**Hand-over after the customer visit: stepper motor with brake and encoder**

The customer builds handling machines and needs a hybrid stepper motor with a holding brake and an encoder. It drives a vertical axis directly, often stands for minutes at full current, and rides on a moving carriage.

**Performance**
- Holding torque 2.5 N m, full steps of 1.8 degrees, top speed 2,130 rpm.
- With the power off, the shaft must hold a load of 1.5 N m.
- Position feedback to 0.25 degrees or finer, with one index a turn.
- Shaft load: 200 N across the middle of the free shaft end, 65 N along it either way.

**Fits and connections**
- NEMA 34 face on a metal frame: 73 mm pilot, four M6 bolts on a 69.5 mm square, pad 86 mm square.
- Their coupling takes a plain 11 h6 shaft, 27 mm long.
- Their drive gives 48 V and up to 9.5 A a phase, and 24 V for the brake. The encoder input is 5 V RS422.
- Cables end in a 15-way D-sub (power and brake) and an 8-way M12 (encoder). Both arrive from the same side, and they will wire them to our pin list.

**Limits**
- At most 140 mm deep behind the mounting face, and 65 mm from the shaft's axis to the top of the plugs.
- At most 2.8 kg.
- IP54, air from -10 to 50 °C, case no hotter than 90 °C.
- The encoder must be replaceable with the motor still bolted on.

**Business**
- 5,000 a year. A middle-priced product: cost counts, but not before accuracy.
- We have the usual motor-works shop: machining, grinding, presswork, winding and assembly. Suppliers cover castings of all kinds, forgings, sintered parts, mouldings, extrusions, sheet metal, rubber, circuit boards and catalogue parts.

**Design reasoning**

**What the brief comes down to**

The bearings sit 51 mm apart, and the 200 N acts 22.5 mm ahead of the front one. The front bearing therefore carries 200 × 73.5 / 51 = 288 N and the rear one 88 N. These are small loads beside a 6004's static rating of 5 kN. The hard parts are torque inside an 86 mm square, a very thin air gap, and a brake and encoder that need exact axial places.

**1. The stack is the frame.** The stator sheets are clamped between two end bells by four M4 screws. The alternative is a tube round the stack. Within 86 mm, a 3 mm tube would cut the iron behind the slots from 5.8 to 2.8 mm. Each side must carry half of an 8.5 mm pole's flux, so it needs 4.25 mm. The tube loses.

**2. Teeth for 1.8 degrees.** Fifty rotor teeth give a pitch of 7.2 degrees, and a quarter of that is one step. Eight stator poles lie 45 degrees apart, or 6.25 pitches, so neighbouring poles are a quarter pitch out and alternate between the phases. Each pole has six teeth. An axially magnetised ring, 45 x 24.5 x 3 mm, lies between two rotor cores of 11.5 mm. The shaft is stainless 303, since magnetic steel would short the ring from core to core.

**3. Turns between torque and speed.** Each coil has 10.5 turns of 1 mm wire, four in series to a phase. I estimate 2.56 N m of holding torque and 21 mV for each rpm, both still to be tested. If that torque is for a cold magnet, neodymium's 0.11 % a kelvin takes 6 % by 78 °C and leaves 2.4 N m: then magnet or stack must grow.
- At 2,130 rpm that is 45 V, under the 48 V supply, but the winding's inductance takes voltage too.
- One more turn gives 21 × 11.5 / 10.5 = 23 mV, or 49 V, which is too much.
- One fewer gives about 2.3 N m, which is too little.

**4. Holding a gap of 0.07 mm.** The bore is honed to 47.14 mm and the rotor ground to 47 mm. Bells centred on the stack's outside would add the error between stamped outline and bore. Instead, each bell's bearing boss enters the honed bore. Spigot and bearing seat are turned in one chucking. At the limits, the spigot can shift 0.017 mm, the seat 0.010 mm and the bearing in its seat 0.014 mm. That is 0.041 mm, and the remaining 0.029 mm is for bearing play and run-out.

The boss sets the bearing size. A 6004 is 42 mm across and leaves 2.6 mm of wall; a 6005, at 47 mm, leaves none.

**5. The rear bearing locates the shaft.** The stack's length varies by up to half a sheet, 0.25 mm, which is more than the brake's 0.2 mm gap. With the front bearing as the fixed one, that scatter would reach the brake. So the rear bearing is locked: its inner ring by a shoulder and circlip, its outer ring by a shoulder, a picked shim and a circlip. The front one slides against a wave washer, 4 mm high when free and 1.6 mm as fitted: 2.4 × 38 N/mm = 91 N. With 0.5 mm more room it still gives 72 N, so a 65 N pull does not lift the rotor off its shoulder. Should the washer be weaker, shim and circlip stop the outer ring within 0.05 mm.

**6. Brake first, encoder last.** A bought 2 N m permanent-magnet brake sits on the rear bell, centred in a recess bored with the bearing seat. Its hub stops on a shaft shoulder behind a shim picked to set the gap. With the encoder in front of it, every encoder change would disturb the brake.

The encoder is optical. A magnetic one would read some 20 mm behind the brake's magnet. Its 500 lines give 2,000 counts a turn, 0.18 degrees each. A die-cast cup over the brake carries the reader and keeps brake dust off it. The board has an 11.5 mm slot, so it slides in sideways past the 10 mm shaft neck.

**7. Torque along the shaft.** Where the 11 mm end meets its cone, bending is 32 × 200 × 14.5 / (π × 11³) = 22 MPa, and 2.5 N m adds 9.6 MPa of shear. Doubled for the notch, they combine to 55 MPa, against a yield of at least 190 MPa for 303. The cores are pressed on a 24.06 mm knurl and keyed by a tab in every sheet.

**8. Wiring without loose joints.** A ring board joins the sixteen coil ends into two phases. A D-sub contact carries 7.5 A, so each 9.5 A phase end takes two pins and two leads. The eight phase leads leave through a window in the rear bell's floor, run round the cup and plug into two latched sockets on the ring board. The leads of the brake and of the M12 plug in at the encoder board, which lies under the end cover. The reader's three signals are single-ended, so a line driver on that board sends them out as the RS422 pairs that the customer's drive reads. The thermal switch hangs on two leads of its own from D-sub pins 13 and 14. Pins 1-2 and 3-4 are the ends of phase A, 5-6 and 7-8 those of phase B, and 10-11 the brake. On the M12, 1-2 are A, 3-4 B, 6-7 index, 5 ground and 8 5 V. Polarity of phases, brake and signals is still to be set. Screws are thread-locked for the moving carriage; a shake test is open.

**9. Keeping water out.** A 1 mm rubber gasket under the rear housing is squeezed to 0.8 mm against a hard stop. Foam seals the cover, bonded seals its screws, a flat gasket the D-sub and an O-ring the M12. The front bearing's own seal closes the shaft opening. The bells seat on the varnished stack metal to metal, without a gasket, so these two joints need the spray test most.

**10. Losing 35 W.** Two phases at 9.5 A and about 0.105 ohm, leads included, lose 19 W cold and some 24 W warm, and the brake takes 11 W. I estimate 1.5 K/W through the flange and 1.7 K/W from the case, together 0.8 K/W: 28 K over the air. Iron loss when running adds to this and must be worked out.

**How it is made at 5,000 a year**
- Bells and encoder cup: die-cast A380, with seats, sealing faces, screw holes and a few openings machined.
- Stator and rotor sheets: 0.5 mm M400-50A from progressive dies, interlocked by half-sheared pegs. Bore and teeth are finished as stacks.
- Shaft: turned, milled and ground on its centres.
- Rear housing: 6063 extrusion, as its walls and screw ports run straight through.
- End cover: stamped 5052. Slot insulators: moulded PA6-GF30.
- Gaskets under housing and cover: die-cut.
- Coils: enamelled copper, wound on the poles. Ring board and encoder board: FR4, from a board supplier.
- Bought: bearings, magnet, brake, code wheel, reader, line driver, thermal switch, warning label, connectors, circlips, shims and screws.

**Order of assembly**
1. Stack the stator, fit the insulators, wind, solder on the ring board, varnish and hone.
2. Fit the rear core, magnet and front core on the shaft, grind the teeth, then press on the front bearing.
3. Fit the rear bearing, shim, circlip and wired D-sub to the rear bell.
4. Press in the rotor and fit its circlip. Slide on the stator, add wave washer and front bell, tighten the ties, and magnetise.
5. Add brake, hub shim and hub, then the cup, thermal switch, phase plugs, code wheel and reader. Two dowels locate the reader. Plug in the brake's leads.
6. Screw on the housing, plug in the encoder, close the cover and stick on its warning label.

For service, cover and housing come off to the rear while the flange stays bolted. The dowels stand 4 mm proud for pliers.

**Check against the brief**

| Target | Verdict |
|---|---|
| 2.5 N m holding | To be tested; estimate 2.56, a thin margin that a warm magnet may use up |
| 1.8 degree steps | Met |
| 2,130 rpm | To be tested; 45 V of 48 V, so little torque is left there. Work out whether it lifts the 1.5 N m load; if not, supply voltage or top speed must change, as fewer turns would cost holding torque |
| 1.5 N m with power off | Met, 2 N m brake |
| Feedback 0.25 degrees, index | Met, 0.18 degrees |
| 200 N and 65 N on the shaft | Met: 22 MPa, and preload above 65 N |
| NEMA 34 face, 86 mm pad, shaft | Met, 85.85 mm square, 11 h6 x 27 mm |
| Supplies and cable plugs | Met, both plugs on the top side |
| Depth 140 mm | Met, 125.6 mm |
| 65 mm to the plugs' top | Met, 58.4 mm |
| 2.8 kg | Met, 2.5 kg |
| IP54, -10 to 50 °C | To be tested |
| Case below 90 °C | To be tested; estimate 78 °C at standstill in 50 °C air |
| Encoder change on the machine | To be tested; it is within reach from the rear, but two pressed and bonded dowels must pull out |
| Middle price | Not costed |

Two weak spots remain. On a bracket that conducts badly, the case alone must shed the heat: 35 × 1.7 = 60 K, or 110 °C. There the controller must lower the current, but it cannot feel the heat. So a thermal switch, bonded to the back of the rear bell, makes it set the brake and then cut the phases. The switch opens at 85 °C, give or take 5 K: at the earliest at 80 °C, 2 K above what a metal frame should give, and at the latest at the limit of 90 °C. That leaves nothing for a stack that runs hotter than the bell. Still to be checked are a free input for it on the customer's controller and, in a heat run, that it opens before any part of the case passes 90 °C and does not trip at the 78 °C expected on a metal frame. Bare aluminium burns a hand even at 78 °C, so the end cover carries a hot-surface warning. And torque, gap and turns are tuned so closely that the first samples must confirm them.

design.py (build123d, millimetres) builds the pieces and their assembly, and ends with product, the parts list, where each made piece names the folder of its shop programs. Its other words: bodies: what moves as one, the first standing still; joins: how the copies of a body hold; joints: a tree, each at 0 in the pose drawn; holds_by: the pair that keeps a setting, or hand, or load; flexible: thin and springy; stops: copies that meet at the end of a range; cables: drawn only; order: each copy with the way it comes from, and how far; show: about six seconds of the product at work; stands: false if it is held, hung or bolted down; mounted: what a wall, door or bench holds; in_place: wound, tied or threaded where it sits; yearly: how many are made in a year; spec: the ratings, loads, sizes and flows of such a product; drives: what moves each axis; tools: tool points with their payload; tolerances: datums, sizes and fits that matter, by piece. Part 1 of 2:

FILE: design.py
"""Hybrid stepper motor, size 87, short stack, with holding brake and optical encoder.

The pieces on the motor's axis are built along z, which runs from the flange to the rear, with y up.
A depth is a distance behind the mounting face.
"""
import math
from functools import cache

from build123d import *


# Body
SIDE, DEPTH = 85.85, 125.6
RELIEF, RELIEF_R, EDGE_R = 28.6, 6.5, 4  # the corners are relieved for the mounting bolts
FRONT_L, REAR_L = 16.5, 26  # lengths of the two bells
AXIS_Z = SIDE / 2

# Mounting face: NEMA 34 pilot and hole pattern
FLANGE_T, FLANGE_R = 8.4, 5.5
PILOT_D, PILOT_H, PILOT_EDGE = 73, 2, 0.3
MOUNT_PITCH, MOUNT_D = 69.5, 6.6
OPENING_D = 33.6
TIE_R, TIE_ANGLE = 45.5, 57.7
POCKET_W, POCKET_DEPTH = 9.2, 4
POCKET_WALL = 2.4  # between each pocket and the winding's room

# Die castings
STOCK, LEAD_IN = 0.6, 0.3  # machining stock and lead-in chamfers
OUT_DRAFT = 0.5  # draft on the bells' sides
IN_DRAFT, CAST_R = 2, 1  # inside draft and root radius
BELL_WALL, ROOM_R, TIE_BOSS_R, RIB_W = 3.5, 2.5, 4.4, 2.6
FRONT_FLOOR, FRONT_RIB_TOP = 2.5, 8
REAR_FLOOR, REAR_RIB_TOP, REAR_BOSS_TOP = 23.5, 17, 13.5
SPIGOT_L, SPIGOT_RELIEF = 1.5, 0.5  # each bearing boss centres in the stator bore
PAD_D, PAD_H = 78.94, 2  # centres the rear housing and carries the brake
M3_CLEAR, M4_CLEAR, M3_CORE, M4_CORE, DRILL_POINT = 3.4, 4.5, 2.5, 3.3, 140
M3_THREAD, M3_DRILLED = 6.5, 8.5  # blind holes in the pad
TIE_CLEAR, TIE_THREAD, TIE_PINS_MEET = 8.5, 17.8, 17  # depths in the rear bell's tie holes
SMALL_BOSS_R, HOUSING_BOSS_R = 3.2, 4.3

# Stator
# The dies gauge the strip and stack to height, so the stack and each core are within half a sheet of their length.
SHEET_T, STATOR_SHEETS = 0.5, 62
STATOR_INSET = 0.15  # the stack lies flush with the drafted bells
ROTOR_D, AIR_GAP, GAP_STOCK = 47, 0.07, 0.08  # as ground and honed
POLES, POLE_TEETH, POLE_TOOTH_PITCH, TOOTH_W = 8, 6, 7.2, 1.2  # the teeth have the rotor's pitch
POLE_W, SHOE_BACK, SLOT_FLOOR, SLOT_R = 8.5, 26.3, 37, 0.6
PEG_D, PEG_H = 2.5, 0.25  # half-sheared pegs interlock the sheets
STATOR_PEG_R, STATOR_PEG_ANGLE = 42, 28
STACK_L = STATOR_SHEETS * SHEET_T
BORE_D = ROTOR_D + 2 * AIR_GAP
SPIGOT_D = BORE_D - 0.01
SPIGOT_BAND = [-0.008, 0.01]  # a location fit in the honed bore
POLE_STEP = 360 / POLES
NOTCH_D = math.radians(POLE_TOOTH_PITCH) * BORE_D / 2 - TOOTH_W
SHOE_W = BORE_D * math.sin(math.radians(POLE_TOOTH_PITCH * (POLE_TEETH - 1) / 2) + TOOTH_W / BORE_D)
REAR_AT = FRONT_L + STACK_L

# Slot insulator and coils
LINER_T, LINER_PLAY, LINER_L, LINER_DRAFT = 1.2, 0.1, 15.3, 0.5
CAP_T, CAP_R = 1.6, 1.5  # rounded cap over each pole's end
RIM_T, RIM_H, RIM_DRAFT, CHEEK_W = 1.8, 7, 1, 17
POST_R, POST_ANGLES, POST_D, POST_FOOT_D, POST_H = 37.2, (22.5, 157.5, 292.5), 2, 3.2, 2.4
POST_FOOT_H = 10  # the ring board lies 4 above the coils, and its sockets' tails end 2.1 above them
WIRE_D, ENAMEL, WIRE_PITCH, FIRST_ROW = 1, 0.01, 1.1, 35  # enamelled wire
LAYER_TURNS = (4, 3, 2, 1)  # and half a turn to the far lead: 1.1 m, 0.024 ohm a coil
LINED = LINER_PLAY + LINER_T

# Boards
BOARD_T = 1.6
RING_APOTHEM, RING_BORE, RING_CORNER_R, POST_HOLE = 37.6, 51.5, 4, 2.3
COIL_HOLE = 1.3
RING_AT = REAR_AT + POST_FOOT_H

# Phase connectors: Molex Nano-Fit, 4 ways, one for each phase. The latch points along x, away from the axis.
PHASE_AT, PHASE_TURNS, PHASE_PITCH = (32.3, -2), (0, 180), 2.5  # between the two ends of a coil
PHASE_SOCKET, PHASE_WALL, PHASE_FLOOR, PHASE_TAIL_L, PHASE_PLUG_TOP = (3.5, 10.9, 9.8), 0.6, 2, 3.5, 20.5
LATCH_W, LATCH_REACH, LATCH_WALL = 5.2, 4.6, 0.5  # the cage that takes the latch, and keys the plug
PHASE_HOLE, KEY_PEG_X, KEY_PEG_HOLE = 1.2, 1.34, 1.3
PHASE_WAYS = [(0, PHASE_PITCH * (1.5 - k)) for k in range(4)]
PHASE_SOCKET_AT = RING_AT + BOARD_T

# Ways through the rear bell's floor: the D-sub's leads come out at the top, and the phase plugs go in at the sides
WAY_W, WAY_R, WAY_CORNER_R, LEAD_WAY_L, PLUG_WAY_L = 7.6, 33.5, 2.5, 22.5, 13.5

# Rotor
ROTOR_TEETH, CORE_SHEETS, CORE_BORE = 50, 23, 24
ROTOR_PEG_R, ROTOR_PEGS = 18, 5
# A tab in the bore runs in the shaft's keyway, a quarter of a pitch off the teeth. One core is turned over, so their teeth lie half a pitch apart.
KEYWAY_W, KEYWAY_FLOOR, TAB_W, TAB_TIP, TAB_R = 4, 10.6, 3.96, 10.8, 0.3
MAGNET_D, MAGNET_BORE, MAGNET_T = 45, 24.5, 3  # from clear of the knurl to the roots of the teeth
ROTOR_CLEAR = 0.7  # to the rear spigot; the 1.3 to the front one takes up the stacks' scatter
TOOTH_STEP = 360 / ROTOR_TEETH
GAP_D = math.pi * ROTOR_D / ROTOR_TEETH - TOOTH_W
CORE_L = CORE_SHEETS * SHEET_T
ROTOR_END = REAR_AT - SPIGOT_L - ROTOR_CLEAR
ROTOR_AT = ROTOR_END - 2 * CORE_L - MAGNET_T

# Ball bearings 6004 with two seals. The rear one is locked in its bell and on the shaft, next to brake and encoder; the front one slides against the wave washer.
BEARING_BORE, BEARING_D, BEARING_W, BEARING_AT = 20, 42, 12, 3
SEAL_LAND_D, SEAL_BORE, SEAL_D, SEAL_SUNK, SEAL_T, RACE_D = 23.8, 24.6, 37.2, 0.4, 0.8, 27
SEAT_D = BEARING_D + 0.01
SEAT_BAND = [-0.01, 0.006]  # 42 H6
WAVE_D, WAVE_BORE, WAVE_T, WAVE_H = 41.6, 35, 0.5, 1.6  # 4 high when free, 38 N/mm: 91 N as fitted, and 72 N if its room is 0.5 longer
REAR_BEARING_AT = 54
BEARING_SHIM_D, BEARING_SHIM_BORE, BEARING_SHIM_T = 41.9, 30, 1  # picked to leave the outer ring less than 0.05 of play
BORE_CLIP_T, BORE_CLIP_B, BORE_CLIP_LUG, BORE_CLIP_HOLE, BORE_CLIP_GAP, BORE_GROOVE_D, BORE_GROOVE_W = 1.75, 4.1, 5.9, 2.5, 7.1, 44.5, 1.85  # DIN 472 42
SHAFT_CLIP_T, SHAFT_CLIP_B, SHAFT_CLIP_LUG, SHAFT_CLIP_HOLE, SHAFT_CLIP_GAP, SHAFT_GROOVE_D, SHAFT_GROOVE_W = 1.2, 2.6, 4, 2, 3.6, 19, 1.3  # DIN 471 20
FRONT_SEAT, FRONT_SHOULDER = BEARING_AT - WAVE_H, BEARING_AT + BEARING_W
BORE_CLIP_AT, SHAFT_CLIP_AT = REAR_BEARING_AT - BEARING_SHIM_T - BORE_CLIP_T, REAR_BEARING_AT + BEARING_W
REAR_SEAT = REAR_BEARING_AT + BEARING_W - REAR_AT

# Holding brake, from its mounting face
BRAKE_AT = REAR_AT + REAR_L + PAD_H
BRAKE_FLANGE_D, BRAKE_FLANGE_T, BRAKE_PILOT_D, BRAKE_PILOT_L = 55, 2.5, 38, 2
BRAKE_RECESS_D = BRAKE_PILOT_D + 0.02  # bored through from the bearing's seat
BRAKE_D, BRAKE_BORE, BRAKE_L, BRAKE_GAP, BRAKE_SCREW_R = 41, 19, 16, 0.2, 24
ARMATURE_BORE, ARMATURE_T, DISC_SPRING_D, DISC_SPRING_T = 23, 2.5, 36, 0.3
HUB_BORE, HUB_D, HUB_SLEEVE_D, HUB_SLEEVE_L, HUB_FLANGE_T, HUB_L, HUB_SCREW_Z = 12, 23, 17, 8, 1.5, 7, 4.2
OUTLET_Z, OUTLET_Y, OUTLET_PITCH = 8, -22.5, 2.8  # where the brake's leads leave it
HUB_SHIM_D, HUB_SHIM_T = 18, 0.5  # between the hub and its shoulder, picked to give the air gap
DIAGONAL = 45  # brake and carrier screws lie on the diagonals
HUB_AT = BRAKE_AT + BRAKE_L + BRAKE_GAP + ARMATURE_T + DISC_SPRING_T

# Encoder carrier, from the brake's mounting face
CUP_D, CUP_ROOM, CUP_FLOOR_T, CUP_HOLE = 59.6, 27, 2.5, 12
CUP_SEAT_D, CUP_SEAT_L = BRAKE_FLANGE_D + 0.02, 5.5
EAR_R, EAR_W, EAR_T = 34, 8, 3
NOTCH_W, NOTCH_L = 8, 11  # way out for the brake's leads
CUP_L = 31.5  # to the top of the board's bosses

# Thermal switch, bonded to the rear bell's pad below the carrier
SWITCH_SIZE, SWITCH_Y, SWITCH_LEAD_X = (16, 6.5, 3.6), -34.4, -4.5

# Encoder
ENCODER_AT = BRAKE_AT + CUP_L
ENCODER_D, ENCODER_SLOT = 58, 11.5  # the board slides in from below
READER_SCREWS, READER_PINS = [(-11.5, -18.5), (11.5, -18.5)], [(-11.5, -12.5), (11.5, -12.5)]
BOARD_SCREWS = READER_SCREWS + [(-13, 17)]
DOWEL_D, DOWEL_L, DOWEL_PROUD, DOWEL_HOLE, BOARD_HOLE = 2, 12, 4, 2.2, 3.2  # the pins stand proud, for pliers
READER_PIN_HOLE = 2.04  # one is round and one a slot
READER_W, READER_H, READER_NOSE, READER_BACK, FOOT_W, FOOT_FRONT, FOOT_T = 14, 10, -7.8, -22, 30, -10, 2
FORK_W, FORK_BOTTOM, FORK_LEAD_IN, READER_LEAD_Y, READER_LEAD_HOLE = 1.8, -14, 0.6, -20.5, 1
READER_LEADS = [(2.54 * k, READER_LEAD_Y) for k in range(-2, 3)]
WHEEL_D, WHEEL_T, WHEEL_Z, WHEEL_HUB_D, WHEEL_BORE, WHEEL_HUB_L, WHEEL_NOSE_L, WHEEL_SCREW_Z = 26, 0.2, 5, 14, 8, 5, 1.5, 2.6
FORK_Z = WHEEL_Z + WHEEL_T / 2
SOCKET_ENDS, SOCKET_W, SOCKET_H, SOCKET_PITCH, PLUG_TOP = 4.5, 4.2, 4.2, 1.25, 7.2  # JST GH
SOCKET_AT, SOCKET_WAYS = (20.4, -3), 8
BRAKE_SOCKETS, BRAKE_WAYS = [(-20, 4.5), (-20, -4.5)], 2  # in parallel, for the leads from the D-sub and the brake's own
DRIVER_AT, DRIVER_BODY, DRIVER_W, DRIVER_H, DRIVER_PITCH = (16, 9), (9.9, 3.9), 6, 1.75, 1.27  # SO-16
READER_AT = ENCODER_AT + BOARD_T
WHEEL_AT = READER_AT + WHEEL_Z

# Shaft
SHAFT_D, SHAFT_L, SHAFT_EDGE, CONE_AT = 11, 27, 0.7, 1
CENTRE_D, CENTRE_MOUTH, CENTRE_L = 2.2, 2.9, 3
JOURNAL_D, KNURL_D = BEARING_BORE + 0.01, CORE_BORE + 0.06  # press seats of bearings and cores
SHOULDER_D, COLLAR_D, COLLAR_L = CORE_BORE - 0.1, 28, 5  # the bearings stop on the shoulders and the cores on the collar
BRAKE_SEAT_D, TAIL_D = HUB_BORE - 0.02, WHEEL_BORE - 0.01
BRAKE_NECK_D, TAIL_NECK_D = 16, 10  # hub and code wheel stop on their ends
UNDERCUT = 0.2  # at each shoulder, as wide as the circlip's groove
FLAT_DEPTH, FLAT_REACH, FLAT_RUNOUT_R = 0.5, 3, 2.4  # flats under the set screws
JOURNAL_END = SHAFT_CLIP_AT + 3.5
HUB_STOP, WHEEL_STOP = HUB_AT - HUB_SLEEVE_L - HUB_SHIM_T, WHEEL_AT - WHEEL_NOSE_L
BRAKE_SEAT_END = HUB_AT + HUB_L
SHAFT_END = WHEEL_AT + WHEEL_HUB_L
TOP_FLATS = [(BRAKE_SEAT_D, HUB_AT + HUB_SCREW_Z - FLAT_REACH, BRAKE_SEAT_END), (TAIL_D, WHEEL_AT + WHEEL_SCREW_Z - FLAT_REACH, SHAFT_END)]
SIDE_FLAT_AT = TOP_FLATS[0][1] - 1.5
FRONT_GROOVES = [(JOURNAL_D - 2 * UNDERCUT, FRONT_SHOULDER - SHAFT_GROOVE_W), (KNURL_D - 2 * UNDERCUT, ROTOR_END - SHAFT_GROOVE_W)]  # diameter, and depth of the front flank
REAR_GROOVES = [(JOURNAL_D - 2 * UNDERCUT, REAR_BEARING_AT), (SHAFT_GROOVE_D, SHAFT_CLIP_AT), (BRAKE_SEAT_D - 2 * UNDERCUT, HUB_STOP), (TAIL_D - 2 * UNDERCUT, WHEEL_STOP)]

# Rear housing, cover and gaskets
GASKET_T, GASKET_GAP, GASKET_INSET = 1, 0.8, 0.2  # 50 Shore A, free and squeezed, with room to bulge
HOUSING_AT = REAR_AT + REAR_L + GASKET_GAP
HOUSING_L = DEPTH - HOUSING_AT
HOUSING_WALL, HOUSING_ROOM_R = 4, 1
HOUSING_SCREW_R, HOUSING_SCREW_ANGLE, HOUSING_PORT_R, HEAD_SINK_D, HEAD_SUNK = 41.8, 31, 5, 7.5, 4  # its own four screws lie under the cover
REGISTER_D, REGISTER_L = 79, PAD_H - GASKET_GAP  # its floor seats on the pad and limits the gasket's squeeze
COVER_RIM, COVER_SUNK, COVER_T, COVER_PLAY = 1.2, 5.5, 1.9, 0.3  # the cover seats on the screw ports
REBATE_W, REBATE_DEPTH, FOAM_W, FOAM_T, FOAM_PLAY = 3.175, 1, 3, 1.5, 0.1  # its foam gasket lies in a rebate round them
COVER_SCREW_R, COVER_SCREW_ANGLE, COVER_PORT_R, COVER_THREAD = 40.5, 59.5, 4.5, 11
BONDED_BORE, BONDED_WEB, BONDED_D, BONDED_T, BONDED_LIP = 4.5, 5.4, 7, 1, 0.15  # seals under the cover screws' heads
COVER_AT = DEPTH - COVER_SUNK
LABEL_R, LABEL_CORNER_R, LABEL_T = 24, 2, 0.2  # triangular hot-surface warning on the cover

# Power plug: D-sub, shell size DA with 15 pins (IEC 60807); heights are from the axis
DSUB_AT, DSUB_FLANGE, DSUB_FLANGE_T, DSUB_POSTS = 64.5, (39.1, 12.5), 1.2, 33.3
DSUB_SHELL, DSUB_SHELL_H, DSUB_SHELL_T, DSUB_PITCH, DSUB_ROWS = (26, 9.1), 5, 0.4, 2.74, 2.84
DSUB_BACK, DSUB_BACK_L, DSUB_CUP_L = (25, 8.2), 3.5, 7
DSUB_SEAT, DSUB_SEAT_Y, WINDOW, WINDOW_R = (41, 14.4), 42.5, (26, 9.2), 2.5
JACK_PAD_Y, JACK_PAD_W = 36.8, 9  # thick wall under the jack posts
JACK_AF, JACK_H, JACK_L, JACK_WASHER_T = 4.75, 3.8, 7, 0.4
DSUB_GASKET_T, DSUB_GASKET_GAP = 0.5, 0.4  # free and squeezed
DSUB_Y = DSUB_SEAT_Y + DSUB_GASKET_GAP
PHASE_PINS = [(DSUB_PITCH * (3.5 - k), DSUB_ROWS / 2) for k in range(8)]  # pins 1 to 8
SHORT_ROW = [(DSUB_PITCH * (3 - k), -DSUB_ROWS / 2) for k in range(7)]  # pins 9 to 15
BRAKE_PINS = SHORT_ROW[1:3]
SWITCH_PINS = SHORT_ROW[4:6]  # pins 13 and 14

# Encoder plug: M12 x 1, A-coded, 8 pins (IEC 61076-2-101)
M12_AT, M12_D, M12_ROOT_D, M12_THREAD_TOP, M12_H, M12_TIP_D = 110, 11.9, 10.7, 13, 15.5, 10.5
M12_COLLAR_D, M12_COLLAR_H, M12_MOUTH_D = 15.5, 2, 8.4
M12_TAIL_D, M12_TAIL_PITCH, M12_TAIL_L, M12_CUP_L, M12_PIN_R = 10, 0.75, 7, 9.5, 2.75
M12_FLATS, NUT_AF, NUT_T, ORING_CORD = 14, 12, 2, 1  # spanner flats on the collar, lock nut inside the housing

# Screws
M4_HEAD = (7, 2.6, 3.8)  # across, high, and across its recess
# Tie screws are tightened to 1.5 N m, housing and cover screws to 1 N m; the thread lock also seals the through threads.
LONG_SCREW_L, HOUSING_SCREW_L, COVER_SCREW_L, SHORT_SCREW_L, BOARD_SCREW_L, HUB_SET_L, WHEEL_SET_L = 60, 50, 12, 8, 6, 6, 3


def polar(radius, angle):
    return radius * math.cos(math.radians(angle)), radius * math.sin(math.radians(angle))


def four(radius, angle):
    return [polar(radius, angle + 90 * k) for k in range(4)]


def turned(point, angle):
    (x, y), (c, s) = point[:2], polar(1, angle)
    return (x * c - y * s, x * s + y * c, *point[2:])


def tan(angle):
    return math.tan(math.radians(angle))


TIES, HOUSING_SCREWS, COVER_SCREWS = four(TIE_R, TIE_ANGLE), four(HOUSING_SCREW_R, HOUSING_SCREW_ANGLE), four(COVER_SCREW_R, COVER_SCREW_ANGLE)
BRAKE_SCREWS, EARS = four(BRAKE_SCREW_R, DIAGONAL), four(EAR_R, DIAGONAL)
MOUNTS = four(MOUNT_PITCH / math.sqrt(2), DIAGONAL)
STATOR_PEGS = four(STATOR_PEG_R, STATOR_PEG_ANGLE)
CORE_PEGS = [polar(ROTOR_PEG_R, 360 / ROTOR_PEGS * k) for k in range(ROTOR_PEGS)]
TOOTH_GAPS = [polar(ROTOR_D / 2, 90 + TOOTH_STEP * (k + 1 / 4)) for k in range(ROTOR_TEETH)]
NOTCHES = [polar(BORE_D / 2, POLE_STEP * p + POLE_TOOTH_PITCH * (k - (POLE_TEETH - 2) / 2)) for p in range(POLES) for k in range(POLE_TEETH - 1)]
POSTS = [polar(POST_R, angle) for angle in POST_ANGLES]
PHASE_SOCKETS = [Location(turned(PHASE_AT, turn), turn) for turn in PHASE_TURNS]
M12_PINS = [polar(M12_PIN_R, angle) for angle in (64, 116, 167, 219, 270, 321, 13)] + [(0, 0)]  # pins 1 to 8
UP = (Align.CENTER, Align.CENTER, Align.MIN)
DOWN = (Align.CENTER, Align.CENTER, Align.MAX)


# Sketches that several pieces share

def half_section(*points):
    """A section to revolve about z, from (radius, z) or (radius, z, fillet)."""
    return Plane.XZ * rounded_outline(points)


def rounded_outline(points):
    """A face through (x, y) or (x, y, fillet)."""
    with BuildSketch() as sketch:
        Polygon(*[p[:2] for p in points], align=None)
        for x, y, radius in (p for p in points if len(p) > 2):
            fillet(sketch.vertices().sort_by_distance((x, y, 0))[0], radius)
    return sketch.sketch


def relieved(inset=0.0, edge_r=None):
    """The body's section, a square with relieved corners, set in by inset."""
    with BuildSketch() as sketch:
        Rectangle(SIDE - 2 * inset, 2 * (RELIEF - inset))
        Rectangle(2 * (RELIEF - inset), SIDE - 2 * inset)
        fillet(sketch.vertices().sort_by_distance((0, 0, 0))[:4], RELIEF_R + inset)
        fillet(sketch.vertices().sort_by_distance((0, 0, 0))[-8:], edge_r or EDGE_R - inset)
    return sketch.sketch


def room(wall, corner_r, bosses, boss_r):
    """The room inside a wall of the body's section, with a screw boss blended into every second corner."""
    with BuildSketch() as sketch:
        add(relieved(wall, corner_r))
        with Locations(*bosses):
            Circle(boss_r, mode=Mode.SUBTRACT)
        for angle in range(0, 360, 90):
            x, y = turned(bosses[0], angle)
            with Locations(Location((x, y), angle)):
                Rectangle(2 * boss_r, 2 * boss_r, align=(Align.MIN, Align.MIN), mode=Mode.SUBTRACT)
        ends = [v for v in sketch.vertices() if any(abs(math.dist((v.X, v.Y), b) - boss_r) < 1e-4 for b in bosses)]
        fillet(ends, 2 * CAST_R)
    return sketch.sketch


def octagon(apothem, corner_r):
    with BuildSketch() as sketch:
        RegularPolygon(apothem, POLES, major_radius=False, rotation=POLE_STEP / 2)
        fillet(sketch.vertices(), corner_r)
    return sketch.sketch


def drafted(sketch, start, end, angle):
    """A sketch drawn from z = start to z = end, with its sides leaning in by angle."""
    way = (0, 0, math.copysign(1, end - start))
    with BuildPart() as prism:
        extrude(Pos(0, 0, start) * sketch, amount=abs(end - start), dir=way)
        draft(prism.faces().sort_by(Axis.Z)[1:-1], Plane((0, 0, start), z_dir=way), angle)
    return prism.part


def drilled(d, core_d, thread_l, drilled_l):
    """A blind tapped hole from z = 0 toward +z, with the drill's point."""
    with BuildPart() as hole:
        Cylinder(d / 2, thread_l, align=UP)
        revolve(half_section((0, 0), (core_d / 2, 0), (core_d / 2, drilled_l), (0, drilled_l + core_d / 2 / tan(DRILL_POINT / 2))), Axis.Z)
    return hole.part


# Bells

def bell_room(mouth, floor):
    """The cored room of a bell, from z = mouth to z = floor."""
    with BuildPart() as core:
        add(drafted(room(BELL_WALL, ROOM_R, TIES, TIE_BOSS_R), mouth, floor, IN_DRAFT))
        fillet(core.faces().sort_by(Axis.Z)[0 if floor < mouth else -1].edges(), CAST_R)
    return core.part


@cache
def front_bell_casting():
    tip, boss_r = FRONT_L + SPIGOT_L + STOCK, SPIGOT_D / 2 + STOCK
    root_r, seat_r, opening_r = boss_r + (tip - FRONT_FLOOR) * tan(IN_DRAFT), SEAT_D / 2 - 0.3, OPENING_D / 2 - 0.4
    pad_r, pad_h = POCKET_W / 2 + POCKET_WALL, POCKET_DEPTH + POCKET_WALL - FRONT_FLOOR
    with BuildPart() as casting:
        add(drafted(rounded_outline([(x, y, FLANGE_R) for x, y in four(SIDE / math.sqrt(2), DIAGONAL)]), -STOCK, FLANGE_T, OUT_DRAFT))
        add(drafted(relieved(), -STOCK, FRONT_L + STOCK, OUT_DRAFT))
        with Locations((0, 0, -STOCK)):
            Cone(PILOT_D / 2 + STOCK - 0.1, PILOT_D / 2 + STOCK, PILOT_H - STOCK, align=DOWN)
        # the room, with a pad behind each screw pocket
        with BuildPart(mode=Mode.SUBTRACT) as core:
            add(bell_room(FRONT_L + STOCK, FRONT_FLOOR))
            with BuildPart(mode=Mode.SUBTRACT) as pads:
                with Locations(*[(x, y, FRONT_FLOOR) for x, y in TIES]):
                    Cone(pad_r + pad_h * tan(3 * IN_DRAFT), pad_r, pad_h, align=UP)
                fillet(pads.edges().group_by(Axis.Z)[-1], CAST_R)
            fillet(core.edges(Select.NEW), CAST_R / 2)
        # bearing boss, tied to the wall by a rib under each pole
        revolve(half_section((0, 0), (root_r + 2, 0), (root_r + 2, FRONT_FLOOR), (root_r, FRONT_FLOOR, CAST_R), (boss_r, tip), (0, tip)), Axis.Z)
        with BuildSketch(Plane.XY.offset(FRONT_FLOOR)):
            with PolarLocations(SEAT_D / 2, POLES):
                Rectangle(SIDE / 2 - 1 - SEAT_D / 2, RIB_W, align=(Align.MIN, Align.CENTER))
        extrude(amount=FRONT_RIB_TOP - FRONT_FLOOR, taper=2 * IN_DRAFT)
        fillet(casting.edges(Select.NEW), CAST_R / 2)
        # cored bearing seat, tie holes and mounting holes
        shoulder = FRONT_SEAT + STOCK
        revolve(half_section((0, -PILOT_H), (opening_r - 0.3, -PILOT_H), (opening_r, shoulder), (seat_r - (tip - shoulder) * tan(IN_DRAFT), shoulder, CAST_R),
                             (seat_r, tip), (0, tip)), Axis.Z, mode=Mode.SUBTRACT)
        with Locations(*[(x, y, FRONT_L + STOCK) for x, y in TIES]):
            Cone(1.5, 2.1, FRONT_L - POCKET_DEPTH, align=DOWN, mode=Mode.SUBTRACT)
        with Locations(*[(x, y, -STOCK) for x, y in MOUNTS]):
            Cone(MOUNT_D / 2 - 0.8, MOUNT_D / 2 - 0.3, FLANGE_T + STOCK, align=UP, mode=Mode.SUBTRACT)
    return casting.part


def open_side_cut(face, way, seat):
    """The half section of what is turned off a bell's open side: its face lies at z = face and looks along way, its bearing seat ends at z = seat."""
    tip, far = face + way * SPIGOT_L, face + way * (SPIGOT_L + 2 * STOCK)
    spigot, bore, out = SPIGOT_D / 2, SEAT_D / 2, SIDE
    return half_section((spigot - LEAD_IN, tip), (spigot, tip - way * LEAD_IN), (spigot, face - way * SPIGOT_RELIEF), (spigot + 2, face - way * SPIGOT_RELIEF),
                         (spigot + 2, face), (out, face), (out, far), (0, far), (0, seat), (bore, seat, 0.4), (bore, tip - way * 2 * LEAD_IN), (bore + 2 * LEAD_IN, tip))


def make_front_bell():
    with BuildPart() as bell:
        add(front_bell_casting())
        revolve(open_side_cut(FRONT_L, 1, FRONT_SEAT), Axis.Z, mode=Mode.SUBTRACT)
        # mounting face, pilot and shaft opening
        pilot, opening = PILOT_D / 2, OPENING_D / 2
        revolve(half_section((pilot - PILOT_EDGE, -PILOT_H), (pilot, PILOT_EDGE - PILOT_H), (pilot, 0), (SIDE, 0), (SIDE, -PILOT_H)), Axis.Z, mode=Mode.SUBTRACT)
        revolve(half_section((0, -PILOT_H), (opening + LEAD_IN, -PILOT_H), (opening, LEAD_IN - PILOT_H), (opening, FRONT_SEAT), (0, FRONT_SEAT)), Axis.Z, mode=Mode.SUBTRACT)
        # pockets for the tie screws' heads, open to the edge
        with BuildSketch():
            with Locations(*[Location(tie, 90 * k + 90) for k, tie in enumerate(TIES)]):
                with Locations((POCKET_W / 2, 0)):
                    SlotCenterToCenter(POCKET_W, POCKET_W)
        extrude(amount=POCKET_DEPTH, mode=Mode.SUBTRACT)
        with Locations(*TIES):
            Cylinder(M4_CLEAR / 2, FRONT_L, align=UP, mode=Mode.SUBTRACT)
        with Locations(*MOUNTS):
            Cylinder(MOUNT_D / 2, FLANGE_T, align=UP, mode=Mode.SUBTRACT)
    return bell.part


def floor_ways():
    """The way of the D-sub's leads through the rear bell's floor, and those of the two phase plugs."""
    with BuildSketch() as ways:
        with Locations((0, WAY_R)):
            RectangleRounded(LEAD_WAY_L, WAY_W, WAY_CORNER_R)
        with Locations(*[turned((WAY_R, PHASE_AT[1]), turn) for turn in PHASE_TURNS]):
            RectangleRounded(WAY_W, PLUG_WAY_L, WAY_CORNER_R)
    return ways.faces()


@cache
def rear_bell_casting():
    back, top, tip = REAR_L + STOCK, REAR_L + PAD_H + STOCK, -SPIGOT_L - STOCK
    boss_r, seat_r, recess_r = SPIGOT_D / 2 + STOCK, SEAT_D / 2 - 0.3, BRAKE_RECESS_D / 2 - 0.3
    root_r = boss_r + (REAR_FLOOR - tip) * tan(IN_DRAFT)
    with BuildSketch() as rib:
        with PolarLocations(SEAT_D / 2, 1, DIAGONAL):
            Rectangle(SIDE / 2 - 1 - SEAT_D / 2, RIB_W + 0.6, align=(Align.MIN, Align.CENTER))
        with Locations(BRAKE_SCREWS[0], EARS[0]):
            Circle(SMALL_BOSS_R + 0.3)
    with BuildSketch() as housing_boss:
        with PolarLocations(HOUSING_SCREW_R + 0.5, 1, HOUSING_SCREW_ANGLE):
            SlotCenterToCenter(1, 2 * HOUSING_BOSS_R)
    with BuildSketch() as jack_pad:
        with Locations((0, JACK_PAD_Y)):
            RectangleRounded(JACK_PAD_W, 5, 1.5, align=(Align.CENTER, Align.MIN))
    with BuildPart() as casting:
        add(drafted(relieved(), back, -STOCK, OUT_DRAFT))
        with BuildSketch(Plane.XY.offset(back)):
            Circle(PAD_D / 2 + STOCK)
        extrude(amount=PAD_H, taper=2 * IN_DRAFT)
        add(bell_room(-STOCK, REAR_FLOOR), mode=Mode.SUBTRACT)
        revolve(half_section((0, tip), (boss_r, tip), (root_r, REAR_FLOOR, CAST_R), (root_r + 2, REAR_FLOOR), (root_r + 2, REAR_L), (0, REAR_L)), Axis.Z)
        # ribs with the bosses of brake and carrier, pads under the jack posts, bosses of the housing's screws
        with PolarLocations(0, 4):
            add(drafted(rib.sketch, REAR_FLOOR, REAR_RIB_TOP, 1.5 * IN_DRAFT))
        fillet(casting.edges(Select.NEW), CAST_R / 2)
        with GridLocations(DSUB_POSTS, 0, 2, 1):
            add(drafted(jack_pad.sketch, REAR_FLOOR, REAR_BOSS_TOP - 1, IN_DRAFT))
        fillet(casting.edges(Select.NEW), CAST_R / 2)
        with PolarLocations(0, 4):
            add(drafted(housing_boss.sketch, REAR_FLOOR, REAR_BOSS_TOP, IN_DRAFT))
        # cored bearing seat, brake recess, screw holes and ways for the leads
        shoulder = REAR_SEAT - STOCK
        revolve(half_section((0, tip), (seat_r, tip), (seat_r - (shoulder - tip) * tan(IN_DRAFT), shoulder, CAST_R), (recess_r - (top - shoulder) * tan(1.5 * IN_DRAFT), shoulder),
                             (recess_r, top), (0, top)), Axis.Z, mode=Mode.SUBTRACT)
        with Locations(*[(x, y, -STOCK) for x, y in TIES]):
            Cone(2.1, 1.7, TIE_CLEAR, align=UP, mode=Mode.SUBTRACT)
            Cone(1.6, 1.25, TIE_PINS_MEET + STOCK, align=UP, mode=Mode.SUBTRACT)
        with Locations(*[(x, y, back) for x, y in TIES]):
            Cone(1.25, 1.55, back - TIE_PINS_MEET, align=DOWN, mode=Mode.SUBTRACT)
        with Locations(*[(x, y, back) for x, y in HOUSING_SCREWS]):
            Cone(1.25, 1.55, back - REAR_BOSS_TOP, align=DOWN, mode=Mode.SUBTRACT)
        for way in floor_ways():
            add(drafted(way, REAR_FLOOR, top, -2 * IN_DRAFT), mode=Mode.SUBTRACT)
    return casting.part


def make_rear_bell():
    top, pad, recess = REAR_L + PAD_H, PAD_D / 2, BRAKE_RECESS_D / 2
    with BuildPart() as bell:
        add(rear_bell_casting())
        revolve(open_side_cut(0, -1, REAR_SEAT), Axis.Z, mode=Mode.SUBTRACT)
        with Locations((0, 0, BORE_CLIP_AT - REAR_AT)):
            Cylinder(BORE_GROOVE_D / 2, BORE_GROOVE_W, align=UP, mode=Mode.SUBTRACT)
        # gasket face, pad and the brake's centring recess
        revolve(half_section((0, REAR_SEAT), (recess, REAR_SEAT), (recess, top - LEAD_IN), (recess + LEAD_IN, top), (pad - LEAD_IN, top),
                             (pad, top - LEAD_IN), (pad, REAR_L), (SIDE, REAR_L), (SIDE, top + 2 * STOCK), (0, top + 2 * STOCK)), Axis.Z, mode=Mode.SUBTRACT)
        with Locations(*TIES):
            Cylinder(M4_CLEAR / 2, TIE_CLEAR, align=UP, mode=Mode.SUBTRACT)
            Cylinder(2, TIE_THREAD, align=UP, mode=Mode.SUBTRACT)
            Cylinder(M4_CORE / 2, REAR_L, align=UP, mode=Mode.SUBTRACT)
        with Locations(*[Location((x, y, top), (180, 0, 0)) for x, y in BRAKE_SCREWS + EARS]):
            add(drilled(3, M3_CORE, M3_THREAD, M3_DRILLED), mode=Mode.SUBTRACT)
        with Locations(*[(x, y, REAR_BOSS_TOP - 1) for x, y in HOUSING_SCREWS]):
            Cylinder(2, REAR_L, align=UP, mode=Mode.SUBTRACT)
        # seat, window and jack post threads of the D-sub
        seat = Plane((0, DSUB_SEAT_Y, DSUB_AT - REAR_AT), x_dir=(1, 0, 0), z_dir=(0, 1, 0))
        with BuildSketch(seat):
            RectangleRounded(*DSUB_SEAT, WINDOW_R)
        extrude(amount=1, mode=Mode.SUBTRACT)
        with BuildSketch(seat):
            RectangleRounded(*WINDOW, WINDOW_R)
            with GridLocations(DSUB_POSTS, 0, 2, 1):
                Circle(1.5)
        extrude(amount=JACK_PAD_Y - DSUB_SEAT_Y - 0.5, mode=Mode.SUBTRACT)
    return bell.part


# Stator

def mirrored_in_slot(points):
    """The same points on the next pole's side of the slot, in the opposite order."""
    return [turned((p[0], -p[1], *p[2:]), POLE_STEP) for p in reversed(points)]


def slot_points():
    """The slot between the pole on x and the next one, as (x, y, fillet); its mouth reaches into the bore."""
    side = [(BORE_D / 2 - 3, SHOE_W / 2), (SHOE_BACK, SHOE_W / 2, SLOT_R), (SHOE_BACK, POLE_W / 2, SLOT_R), (SLOT_FLOOR, POLE_W / 2, SLOT_R)]
    return side + [(SLOT_FLOOR, SLOT_FLOOR * tan(POLE_STEP / 2), SLOT_R)] + mirrored_in_slot(side)


def interlock(sheet, pegs):
    """A lamination with its half-sheared pegs: a pit below each, which takes the peg of the sheet before."""
    with BuildPart() as lamination:
        extrude(sheet, amount=SHEET_T, dir=(0, 0, 1))
        with Locations(*pegs):
            Cylinder(PEG_D / 2, SHEET_T + PEG_H, align=UP)
            Cylinder(PEG_D / 2, PEG_H, align=UP, mode=Mode.SUBTRACT)
    return lamination.part


def make_stator_lamination():
    with BuildSketch() as sheet:
        add(relieved(STATOR_INSET))
        Circle(BORE_D / 2, mode=Mode.SUBTRACT)
        with PolarLocations(0, POLES):
            add(rounded_outline(slot_points()), mode=Mode.SUBTRACT)
        with Locations(*NOTCHES):
            Circle(NOTCH_D / 2, mode=Mode.SUBTRACT)
        with Locations(*TIES):
            Circle(M4_CLEAR / 2, mode=Mode.SUBTRACT)
    return interlock(sheet.sketch, STATOR_PEGS)


def make_slot_insulator():
    """z = 0 lies on the stack's end; the liners reach into the slots toward -z."""
    floor, back, flank = SLOT_FLOOR - LINED, SHOE_BACK + LINED, POLE_W / 2 + LINED
    outer = [(SHOE_BACK + LINER_PLAY, CHEEK_W / 2), (SHOE_BACK + LINER_PLAY, POLE_W / 2 + LINER_PLAY, SLOT_R), (SLOT_FLOOR - LINER_PLAY, POLE_W / 2 + LINER_PLAY, SLOT_R)]
    inner = [(floor, flank), (back, flank), (back, CHEEK_W / 2)]
    corner = [(u, u * tan(POLE_STEP / 2), SLOT_R) for u in (SLOT_FLOOR - LINER_PLAY, floor)]
    liner = rounded_outline(outer + corner[:1] + mirrored_in_slot(outer) + mirrored_in_slot(inner) + corner[1:] + inner)
    with BuildPart() as pole:
        add(drafted(liner, 0, -LINER_L, LINER_DRAFT))
        with BuildSketch(Plane.YZ.offset(back - RIM_T / 2)) as cap:
            Rectangle(2 * flank, CAP_T, align=(Align.CENTER, Align.MIN))
            fillet(cap.vertices().group_by(Axis.Y)[-1], CAP_R)
        extrude(amount=floor - back + RIM_T)
        with BuildSketch():
            with Locations((back - RIM_T / 2, 0)):
                Rectangle(RIM_T, CHEEK_W)
        extrude(amount=RIM_H, taper=RIM_DRAFT)
    with BuildPart() as insulator:
        add(drafted(octagon(floor + RIM_T, SLOT_R + RIM_T), 0, RIM_H, RIM_DRAFT))
        add(drafted(octagon(floor, SLOT_R), 0, RIM_H, -RIM_DRAFT), mode=Mode.SUBTRACT)
        with PolarLocations(0, POLES):
            add(pole.part)
        # a foot in each corner bears the ring board, and three posts clock it
        with PolarLocations(POST_R, POLES, POLE_STEP / 2):
            Cone(POST_FOOT_D / 2 + 0.15, POST_FOOT_D / 2, POST_FOOT_H, align=UP)
        with Locations(*[(x, y, POST_FOOT_H) for x, y in POSTS]):
            Cone(POST_D / 2 + 0.05, POST_D / 2 - 0.1, POST_H, align=UP)
    return insulator.part


def coil_corners():
    """The wire's way round the pole on x, as (x, y, z, bend radius), with z = 0 in the middle of the stack. In each corner it moves on by a quarter pitch, to x."""
    flank, end, lead = POLE_W / 2 + LINED + WIRE_PITCH / 2, STACK_L / 2 + CAP_T + WIRE_PITCH / 2, STACK_L / 2 + POST_FOOT_H + BOARD_T + 0.8
    row, corners = FIRST_ROW, [(FIRST_ROW, flank, lead, 0)]
    for layer, turns in enumerate(LAYER_TURNS):
        step, over = WIRE_PITCH / 4 * (-1) ** (layer + 1), layer * WIRE_PITCH
        y, z, radius = flank + over, end + over, CAP_R + WIRE_PITCH / 2 + over
        for turn in range(turns):
            climb = WIRE_PITCH if turn == turns - 1 and layer < len(LAYER_TURNS) - 1 else 0
            corners += [(row + step, y, -z, radius), (row + 2 * step, -y, -z, radius), (row + 3 * step, -y, z, radius), (row + 4 * step, y + climb, z, radius + climb)]
            row += 4 * step
    return corners + [(row + step, y, -z, radius), (row + 2 * step, -y, -z, radius), (row + 2 * step, -y, lead, 0)]


def make_coil():
    corners = coil_corners()
    with BuildPart() as coil:
        with BuildLine():
            reached = Vector(corners[0][:3])
            for before, (x, y, z, radius), after in zip(corners, corners[1:], corners[2:]):
                way_in, way_out = Vector(0, y - before[1], z - before[2]).normalized(), Vector(0, after[1] - y, after[2] - z).normalized()
                centre = Vector(before[0], y, z) + (way_out - way_in) * radius
                bend = [centre + way_in * polar(radius, a)[1] - way_out * polar(radius, a)[0] + Vector((x - before[0]) * a / 90, 0, 0) for a in range(0, 91, 15)]
                Line(reached, bend[0])
                reached = Spline(*bend, tangents=(way_in, way_out), tangent_scalars=(1, 1)) @ 1
            Line(reached, corners[-1][:3])
        with BuildSketch(Plane(corners[0][:3])):
            Circle(WIRE_D / 2 + ENAMEL)
        sweep()
    return coil.part


def coil_ends(pole):
    """Where the start and the finish of a pole's coil come through the ring board."""
    corners = coil_corners()
    return [turned(c[:2], POLE_STEP * pole) for c in (corners[0], corners[-1])]


def make_ring_board():
    with BuildPart() as board:
        extrude(octagon(RING_APOTHEM, RING_CORNER_R), amount=BOARD_T)
        Hole(RING_BORE / 2)
        with Locations(*POSTS):
            Hole(POST_HOLE / 2)
        with Locations(*[end for pole in range(POLES) for end in coil_ends(pole)]):
            Hole(COIL_HOLE / 2)
        with Locations(*PHASE_SOCKETS):
            with Locations(*PHASE_WAYS):
                Hole(PHASE_HOLE / 2)
            with Locations((KEY_PEG_X, 0)):
                Hole(KEY_PEG_HOLE / 2)
    return board.part


# Rotor

def core_bore():
    with BuildSketch() as bore:
        Circle(CORE_BORE / 2)
        with Locations((0, TAB_TIP)):
            RectangleRounded(TAB_W, CORE_BORE, TAB_R, align=(Align.CENTER, Align.MIN), mode=Mode.SUBTRACT)
    return bore.sketch


def make_rotor_lamination():
    with BuildSketch() as sheet:
        Circle(ROTOR_D / 2)
        add(core_bore(), mode=Mode.SUBTRACT)
        with Locations(*TOOTH_GAPS):
            Circle(GAP_D / 2, mode=Mode.SUBTRACT)
    return interlock(sheet.sketch, CORE_PEGS)


def shaft_profile():
    """(radius, depth) from the front end to the rear end, without the grooves."""
    nose, journal, shoulder, knurl, collar = SHAFT_D / 2, JOURNAL_D / 2, SHOULDER_D / 2, KNURL_D / 2, COLLAR_D / 2
    neck, seat, tail_neck, tail, collar_end = BRAKE_NECK_D / 2, BRAKE_SEAT_D / 2, TAIL_NECK_D / 2, TAIL_D / 2, ROTOR_END + COLLAR_L
    return [(nose - SHAFT_EDGE, -SHAFT_L), (nose, SHAFT_EDGE - SHAFT_L), (nose, CONE_AT), (journal - LEAD_IN, BEARING_AT), (journal, BEARING_AT + 2 * LEAD_IN), (journal, FRONT_SHOULDER),
            (shoulder - LEAD_IN, FRONT_SHOULDER), (shoulder, FRONT_SHOULDER + 2 * LEAD_IN), (shoulder, ROTOR_AT - 1), (knurl, ROTOR_AT - 0.5), (knurl, ROTOR_END),
            (collar - LEAD_IN, ROTOR_END), (collar, ROTOR_END + LEAD_IN), (collar, collar_end - LEAD_IN), (collar - LEAD_IN, collar_end), (shoulder, collar_end),
            (shoulder, REAR_BEARING_AT - LEAD_IN), (shoulder - LEAD_IN, REAR_BEARING_AT), (journal, REAR_BEARING_AT), (journal, JOURNAL_END - 2 * LEAD_IN), (journal - LEAD_IN, JOURNAL_END),
            (neck, JOURNAL_END), (neck, HUB_STOP), (seat, HUB_STOP), (seat, BRAKE_SEAT_END - LEAD_IN), (seat - LEAD_IN, BRAKE_SEAT_END),
            (tail_neck, BRAKE_SEAT_END), (tail_neck, WHEEL_STOP), (tail, WHEEL_STOP), (tail, SHAFT_END - LEAD_IN), (tail - LEAD_IN, SHAFT_END)]


def make_shaft():
    mouth = (CENTRE_MOUTH - CENTRE_D) / 2 / tan(30)
    with BuildPart() as shaft:
        revolve(half_section((0, -SHAFT_L), *shaft_profile(), (0, SHAFT_END)), Axis.Z)
        with BuildSketch(Plane.XZ):
            with Locations(*[(d / 2, start) for d, start in FRONT_GROOVES + REAR_GROOVES]):
                Rectangle(1, SHAFT_GROOVE_W, align=(Align.MIN, Align.MIN))
        revolve(axis=Axis.Z, mode=Mode.SUBTRACT)
        # keyway for the cores' tabs, open toward the front
        with BuildSketch(Plane.XZ.offset(-KEYWAY_FLOOR)):
            with Locations((0, (BEARING_AT + ROTOR_END) / 2)):
                SlotCenterToCenter(ROTOR_END - BEARING_AT, KEYWAY_W, rotation=90)
        extrude(amount=-COLLAR_D / 2, mode=Mode.SUBTRACT)
        # a centre hole in each end
        with Locations(Location((0, 0, -SHAFT_L)), Location((0, 0, SHAFT_END), (180, 0, 0))):
            Cone(CENTRE_MOUTH / 2, CENTRE_D / 2, mouth, align=UP, mode=Mode.SUBTRACT)
            add(drilled(CENTRE_D, CENTRE_D, mouth, CENTRE_L), mode=Mode.SUBTRACT)
        # flats under the set screws, open toward the rear: one on top of each seat, and one on the side of the brake's
        for d, start, end in TOP_FLATS:
            with Locations((0, d / 2 - FLAT_DEPTH, start)):
                Box(d, 2, end - start, align=(Align.CENTER, Align.MIN, Align.MIN), mode=Mode.SUBTRACT)
        with BuildSketch(Plane.XZ):
            with Locations((BRAKE_SEAT_D / 2 - FLAT_DEPTH, SIDE_FLAT_AT)):
                RectangleRounded(10, 20, FLAT_RUNOUT_R, align=(Align.MIN, Align.MIN))
        extrude(amount=BRAKE_SEAT_D / 2, both=True, mode=Mode.SUBTRACT)
    return shaft.part


# Encoder carrier and board

@cache
def encoder_carrier_casting():
    floor = CUP_ROOM + CUP_FLOOR_T
    with BuildPart() as casting:
        with BuildSketch(Plane.XY.offset(-STOCK)):
            Circle(CUP_D / 2)
        extrude(amount=floor + STOCK, taper=IN_DRAFT / 2)
        fillet(casting.edges().group_by(Axis.Z)[-1], 2 * CAST_R)
        with BuildSketch(Plane.XY.offset(-STOCK)):
            with PolarLocations(EAR_R - EAR_W / 2, 4, DIAGONAL):
                SlotCenterToCenter(EAR_W, EAR_W)
        extrude(amount=EAR_T + STOCK, taper=1.5 * IN_DRAFT)
        # bosses under the board's screws and dowels, and behind its socket
        with BuildSketch(Plane.XY.offset(floor)):
            for screw, pin in zip(READER_SCREWS, READER_PINS):
                SlotCenterPoint(((screw[0] + pin[0]) / 2, (screw[1] + pin[1]) / 2), screw, 2 * SMALL_BOSS_R)
            with Locations(BOARD_SCREWS[-1], SOCKET_AT):
                Circle(SMALL_BOSS_R)
        extrude(amount=CUP_L + STOCK - floor, taper=2 * IN_DRAFT)
        fillet(casting.edges().filter_by_position(Axis.Z, floor - 0.01, floor + 0.01).sort_by(SortBy.LENGTH)[:-1], CAST_R / 2)
        mouth = CUP_SEAT_D / 2 - 0.3
        revolve(half_section((0, -STOCK), (mouth, -STOCK), (mouth - (CUP_ROOM + STOCK) * tan(IN_DRAFT), CUP_ROOM, CAST_R), (CUP_HOLE / 2 + 0.3, CUP_ROOM),
                             (CUP_HOLE / 2, floor), (0, floor)), Axis.Z, mode=Mode.SUBTRACT)
    return casting.part


def make_encoder_carrier():
    with BuildPart() as carrier:
        add(encoder_carrier_casting())
        split(bisect_by=Plane.XY, keep=Keep.TOP)
        split(bisect_by=Plane.XY.offset(CUP_L), keep=Keep.BOTTOM)
        revolve(half_section((0, 0), (CUP_SEAT_D / 2 + LEAD_IN, 0), (CUP_SEAT_D / 2, LEAD_IN), (CUP_SEAT_D / 2, CUP_SEAT_L), (0, CUP_SEAT_L)), Axis.Z, mode=Mode.SUBTRACT)
        with Locations((0, -CUP_D / 2, 0)):
            Box(NOTCH_W, 10, NOTCH_L, align=UP, mode=Mode.SUBTRACT)
        with Locations(*EARS):
            Cylinder(M3_CLEAR / 2, EAR_T, align=UP, mode=Mode.SUBTRACT)
        for points, d in ((BOARD_SCREWS, 3), (READER_PINS, DOWEL_D)):
            with Locations(*[(x, y, CUP_L) for x, y in points]):
                CounterSinkHole(d / 2, d / 2 + LEAD_IN, CUP_L - CUP_ROOM, 90)
    return carrier.part


def encoder_board_outline():
    with BuildSketch() as sketch:
        Circle(ENCODER_D / 2)
        with Locations((0, ENCODER_D / 2)):
            SlotCenterToCenter(ENCODER_D, ENCODER_SLOT, rotation=90, mode=Mode.SUBTRACT)
        fillet(sketch.vertices().group_by(Axis.Y)[-1], 2)
    return sketch.sketch


def make_encoder_board():
    with BuildPart() as board:
        extrude(encoder_board_outline(), amount=BOARD_T)
        for points, d in ((BOARD_SCREWS, BOARD_HOLE), (READER_PINS, DOWEL_HOLE), (READER_LEADS, READER_LEAD_HOLE)):
            with Locations(*points):
                Hole(d / 2)
    return board.part

# Rear housing, cover and gaskets

def housing_profile():
    """The extruded section. Its corners hold in turn a port for the housing's screws and one for the cover's, each open toward the axis over 60 degrees."""
    with BuildSketch() as profile:
        add(relieved())
        with BuildSketch(mode=Mode.SUBTRACT):
            add(room(HOUSING_WALL, HOUSING_ROOM_R, HOUSING_SCREWS, HOUSING_PORT_R))
            add(room(HOUSING_WALL, HOUSING_ROOM_R, COVER_SCREWS, COVER_PORT_R), mode=Mode.INTERSECT)
        for radius, angle, d in ((HOUSING_SCREW_R, HOUSING_SCREW_ANGLE, M4_CLEAR), (COVER_SCREW_R, COVER_SCREW_ANGLE, M4_CORE)):
            with PolarLocations(radius, 4, angle):
                Circle(d / 2, mode=Mode.SUBTRACT)
                Rectangle(HOUSING_PORT_R + 1, d / 2, align=(Align.MAX, Align.CENTER), mode=Mode.SUBTRACT)
    return profile.sketch


def make_rear_housing():
    with BuildPart() as housing:
        extrude(housing_profile(), amount=HOUSING_L, dir=(0, 0, 1))
        revolve(half_section((0, 0), (REGISTER_D / 2 + LEAD_IN, 0), (REGISTER_D / 2, LEAD_IN), (REGISTER_D / 2, REGISTER_L), (0, REGISTER_L)), Axis.Z, mode=Mode.SUBTRACT)
        extrude(Pos(0, 0, HOUSING_L - COVER_SUNK) * relieved(COVER_RIM), amount=COVER_SUNK, dir=(0, 0, 1), mode=Mode.SUBTRACT)
        with BuildSketch(Plane.XY.offset(HOUSING_L - COVER_SUNK)):
            add(relieved(COVER_RIM))
            add(relieved(COVER_RIM + REBATE_W, 0.1), mode=Mode.SUBTRACT)
        extrude(amount=REBATE_DEPTH, dir=(0, 0, -1), mode=Mode.SUBTRACT)
        for points, d, depth in ((HOUSING_SCREWS, HEAD_SINK_D, HEAD_SUNK), (COVER_SCREWS, 4, COVER_THREAD)):
            with Locations(*[(x, y, HOUSING_L - COVER_SUNK) for x, y in points]):
                Cylinder(d / 2, depth, align=DOWN, mode=Mode.SUBTRACT)
        with Locations(Plane((0, SIDE / 2, M12_AT - HOUSING_AT), z_dir=(0, 1, 0))):
            Hole(M12_TAIL_D / 2, HOUSING_WALL + 1)
    return housing.part


def make_end_cover():
    with BuildPart() as cover:
        extrude(relieved(COVER_RIM + COVER_PLAY), amount=COVER_T, dir=(0, 0, 1))
        with Locations(*COVER_SCREWS):
            Hole(M4_CLEAR / 2)
    return cover.part


def housing_gasket_outline():
    with BuildSketch() as sketch:
        add(relieved(GASKET_INSET))
        Circle(REGISTER_D / 2 + 0.1, mode=Mode.SUBTRACT)
        with PolarLocations(HOUSING_SCREW_R - 2, 4, HOUSING_SCREW_ANGLE):
            SlotCenterToCenter(4, M4_CLEAR, mode=Mode.SUBTRACT)
    return sketch.sketch


def make_housing_gasket():
    with BuildPart() as gasket:
        extrude(housing_gasket_outline(), amount=GASKET_T, dir=(0, 0, 1))
    return gasket.part


def cover_gasket_outline():
    with BuildSketch() as sketch:
        add(relieved(COVER_RIM + FOAM_PLAY))
        add(relieved(COVER_RIM + FOAM_PLAY + FOAM_W, 0.5), mode=Mode.SUBTRACT)
    return sketch.sketch


def make_cover_gasket():
    with BuildPart() as gasket:
        extrude(cover_gasket_outline(), amount=FOAM_T, dir=(0, 0, 1))
    return gasket.part


# Bought: bearings, their rings, magnet and brake

def make_bearing_inner_ring():
    bore, land, race, w, seal = BEARING_BORE / 2, SEAL_LAND_D / 2, RACE_D / 2, BEARING_W, SEAL_SUNK + SEAL_T + 0.3
    with BuildPart() as ring:
        revolve(half_section((bore + LEAD_IN, 0), (land, 0), (land, seal), (race, seal), (race, w - seal), (land, w - seal), (land, w), (bore + LEAD_IN, w),
                             (bore, w - LEAD_IN), (bore, LEAD_IN)), Axis.Z)
    return ring.part


def make_bearing_outer_ring():
    """With its balls and both seals."""
    out, rim, lip, race, w, seal = BEARING_D / 2, SEAL_D / 2, SEAL_BORE / 2, RACE_D / 2 + 0.05, BEARING_W, SEAL_SUNK + SEAL_T
    side = [(race, seal), (lip, seal), (lip, SEAL_SUNK), (rim, SEAL_SUNK), (rim, 0), (out - 0.6, 0), (out, 0.6)]
    with BuildPart() as ring:
        revolve(half_section(*side, *[(r, w - z) for r, z in reversed(side)]), Axis.Z)
    return ring.part


def make_wave_washer():
    wave = (WAVE_H - WAVE_T) / 2
    rims = [Edge.make_spline([(*polar(d / 2, angle), wave + polar(wave, 3 * angle)[0]) for angle in range(0, 360, 10)], periodic=True) for d in (WAVE_BORE, WAVE_D)]
    with BuildPart() as washer:
        extrude(Face.make_surface_from_curves(*rims), amount=WAVE_T, dir=(0, 0, 1))
    return washer.part


def make_bore_circlip():
    outer, across = BORE_GROOVE_D / 2, BORE_CLIP_GAP / 2 + BORE_CLIP_HOLE
    reach = outer - BORE_CLIP_LUG + BORE_CLIP_HOLE
    turn = math.asin(across / reach)
    with BuildPart() as ring:
        with BuildSketch() as flat:
            Circle(outer + BORE_CLIP_B)
            with Locations((0, -0.2 * BORE_CLIP_B)):
                Circle(outer - 0.8 * BORE_CLIP_B, mode=Mode.SUBTRACT)  # the ring thins toward its lugs
            with Locations(Rot(0, 0, math.degrees(turn))):
                with Locations((-BORE_CLIP_GAP / 4, -outer)):
                    Rectangle(2 * BORE_CLIP_HOLE + BORE_CLIP_GAP / 2, 2 * BORE_CLIP_LUG)
            mirror(about=Plane.YZ)
            Circle(outer, mode=Mode.INTERSECT)
            Rectangle(BORE_CLIP_GAP, 2 * outer, align=(Align.CENTER, Align.MAX), mode=Mode.SUBTRACT)
            fillet(flat.vertices(), 0.2 * BORE_CLIP_B)
            with Locations(*[(side * across, -reach * math.cos(turn)) for side in (-1, 1)]):
                Circle(BORE_CLIP_HOLE / 2, mode=Mode.SUBTRACT)
        extrude(amount=BORE_CLIP_T)
    return ring.part


def make_shaft_circlip():
    inner, across = SHAFT_GROOVE_D / 2, (SHAFT_CLIP_GAP + SHAFT_CLIP_LUG) / 2
    down = math.sqrt((inner + SHAFT_CLIP_LUG - SHAFT_CLIP_HOLE) ** 2 - across ** 2)
    with BuildPart() as ring:
        with BuildSketch() as flat:
            with Locations((0, 0.2 * SHAFT_CLIP_B)):
                Circle(inner + 0.8 * SHAFT_CLIP_B)  # the ring thins toward its lugs
            with Locations((-across, -0.6 * inner), (across, -0.6 * inner)):
                Rectangle(SHAFT_CLIP_LUG, inner + SHAFT_CLIP_LUG, align=(Align.CENTER, Align.MAX))
            Circle(inner + SHAFT_CLIP_LUG, mode=Mode.INTERSECT)
            Circle(inner, mode=Mode.SUBTRACT)
            Rectangle(SHAFT_CLIP_GAP, inner + 2 * SHAFT_CLIP_LUG, align=(Align.CENTER, Align.MAX), mode=Mode.SUBTRACT)
            fillet(flat.vertices(), 0.15 * SHAFT_CLIP_B)
            with Locations((-across, -down), (across, -down)):
                Circle(SHAFT_CLIP_HOLE / 2, mode=Mode.SUBTRACT)
        extrude(amount=SHAFT_CLIP_T)
    return ring.part


def shim_ring(bore, d, thickness):
    with BuildPart() as ring:
        Cylinder(d / 2, thickness, align=UP)
        Hole(bore / 2)
    return ring.part


def make_bearing_shim():
    return shim_ring(BEARING_SHIM_BORE, BEARING_SHIM_D, BEARING_SHIM_T)


def make_hub_shim():
    return shim_ring(HUB_BORE + 0.05, HUB_SHIM_D, HUB_SHIM_T)


def make_magnet_ring():
    with BuildPart() as magnet:
        Cylinder(MAGNET_D / 2, MAGNET_T, align=UP)
        Hole(MAGNET_BORE / 2)
        chamfer(magnet.edges().filter_by(GeomType.CIRCLE), LEAD_IN)
    return magnet.part


def make_brake_body():
    """Coil, magnet and pole rings; the lining between the poles lies a little below them."""
    bore, pilot, flange, pot = BRAKE_BORE / 2, BRAKE_PILOT_D / 2, BRAKE_FLANGE_D / 2, BRAKE_D / 2
    with BuildPart() as body:
        revolve(half_section((bore, -BRAKE_PILOT_L), (pilot - LEAD_IN, -BRAKE_PILOT_L), (pilot, LEAD_IN - BRAKE_PILOT_L), (pilot, 0), (flange, 0),
                             (flange, BRAKE_FLANGE_T - LEAD_IN), (flange - LEAD_IN, BRAKE_FLANGE_T), (pot, BRAKE_FLANGE_T), (pot, BRAKE_L), (pot - 2.5, BRAKE_L),
                             (pot - 2.5, BRAKE_L - 0.3), (bore + 5, BRAKE_L - 0.3), (bore + 5, BRAKE_L), (bore, BRAKE_L)), Axis.Z)
        with Locations(*BRAKE_SCREWS):
            Cylinder(M3_CLEAR / 2, BRAKE_FLANGE_T, align=UP, mode=Mode.SUBTRACT)
        with BuildSketch(Plane((0, OUTLET_Y, OUTLET_Z), x_dir=(1, 0, 0), z_dir=(0, 1, 0))):
            SlotOverall(6, 3.2)
        extrude(amount=4)
    return body.part


def make_brake_armature():
    with BuildPart() as armature:
        Cylinder(BRAKE_D / 2, ARMATURE_T, align=UP)
        Hole(ARMATURE_BORE / 2)
    return armature.part


def make_brake_spring():
    with BuildPart() as spring:
        Cylinder(DISC_SPRING_D / 2, DISC_SPRING_T, align=UP)
        Hole(ARMATURE_BORE / 2)
    return spring.part
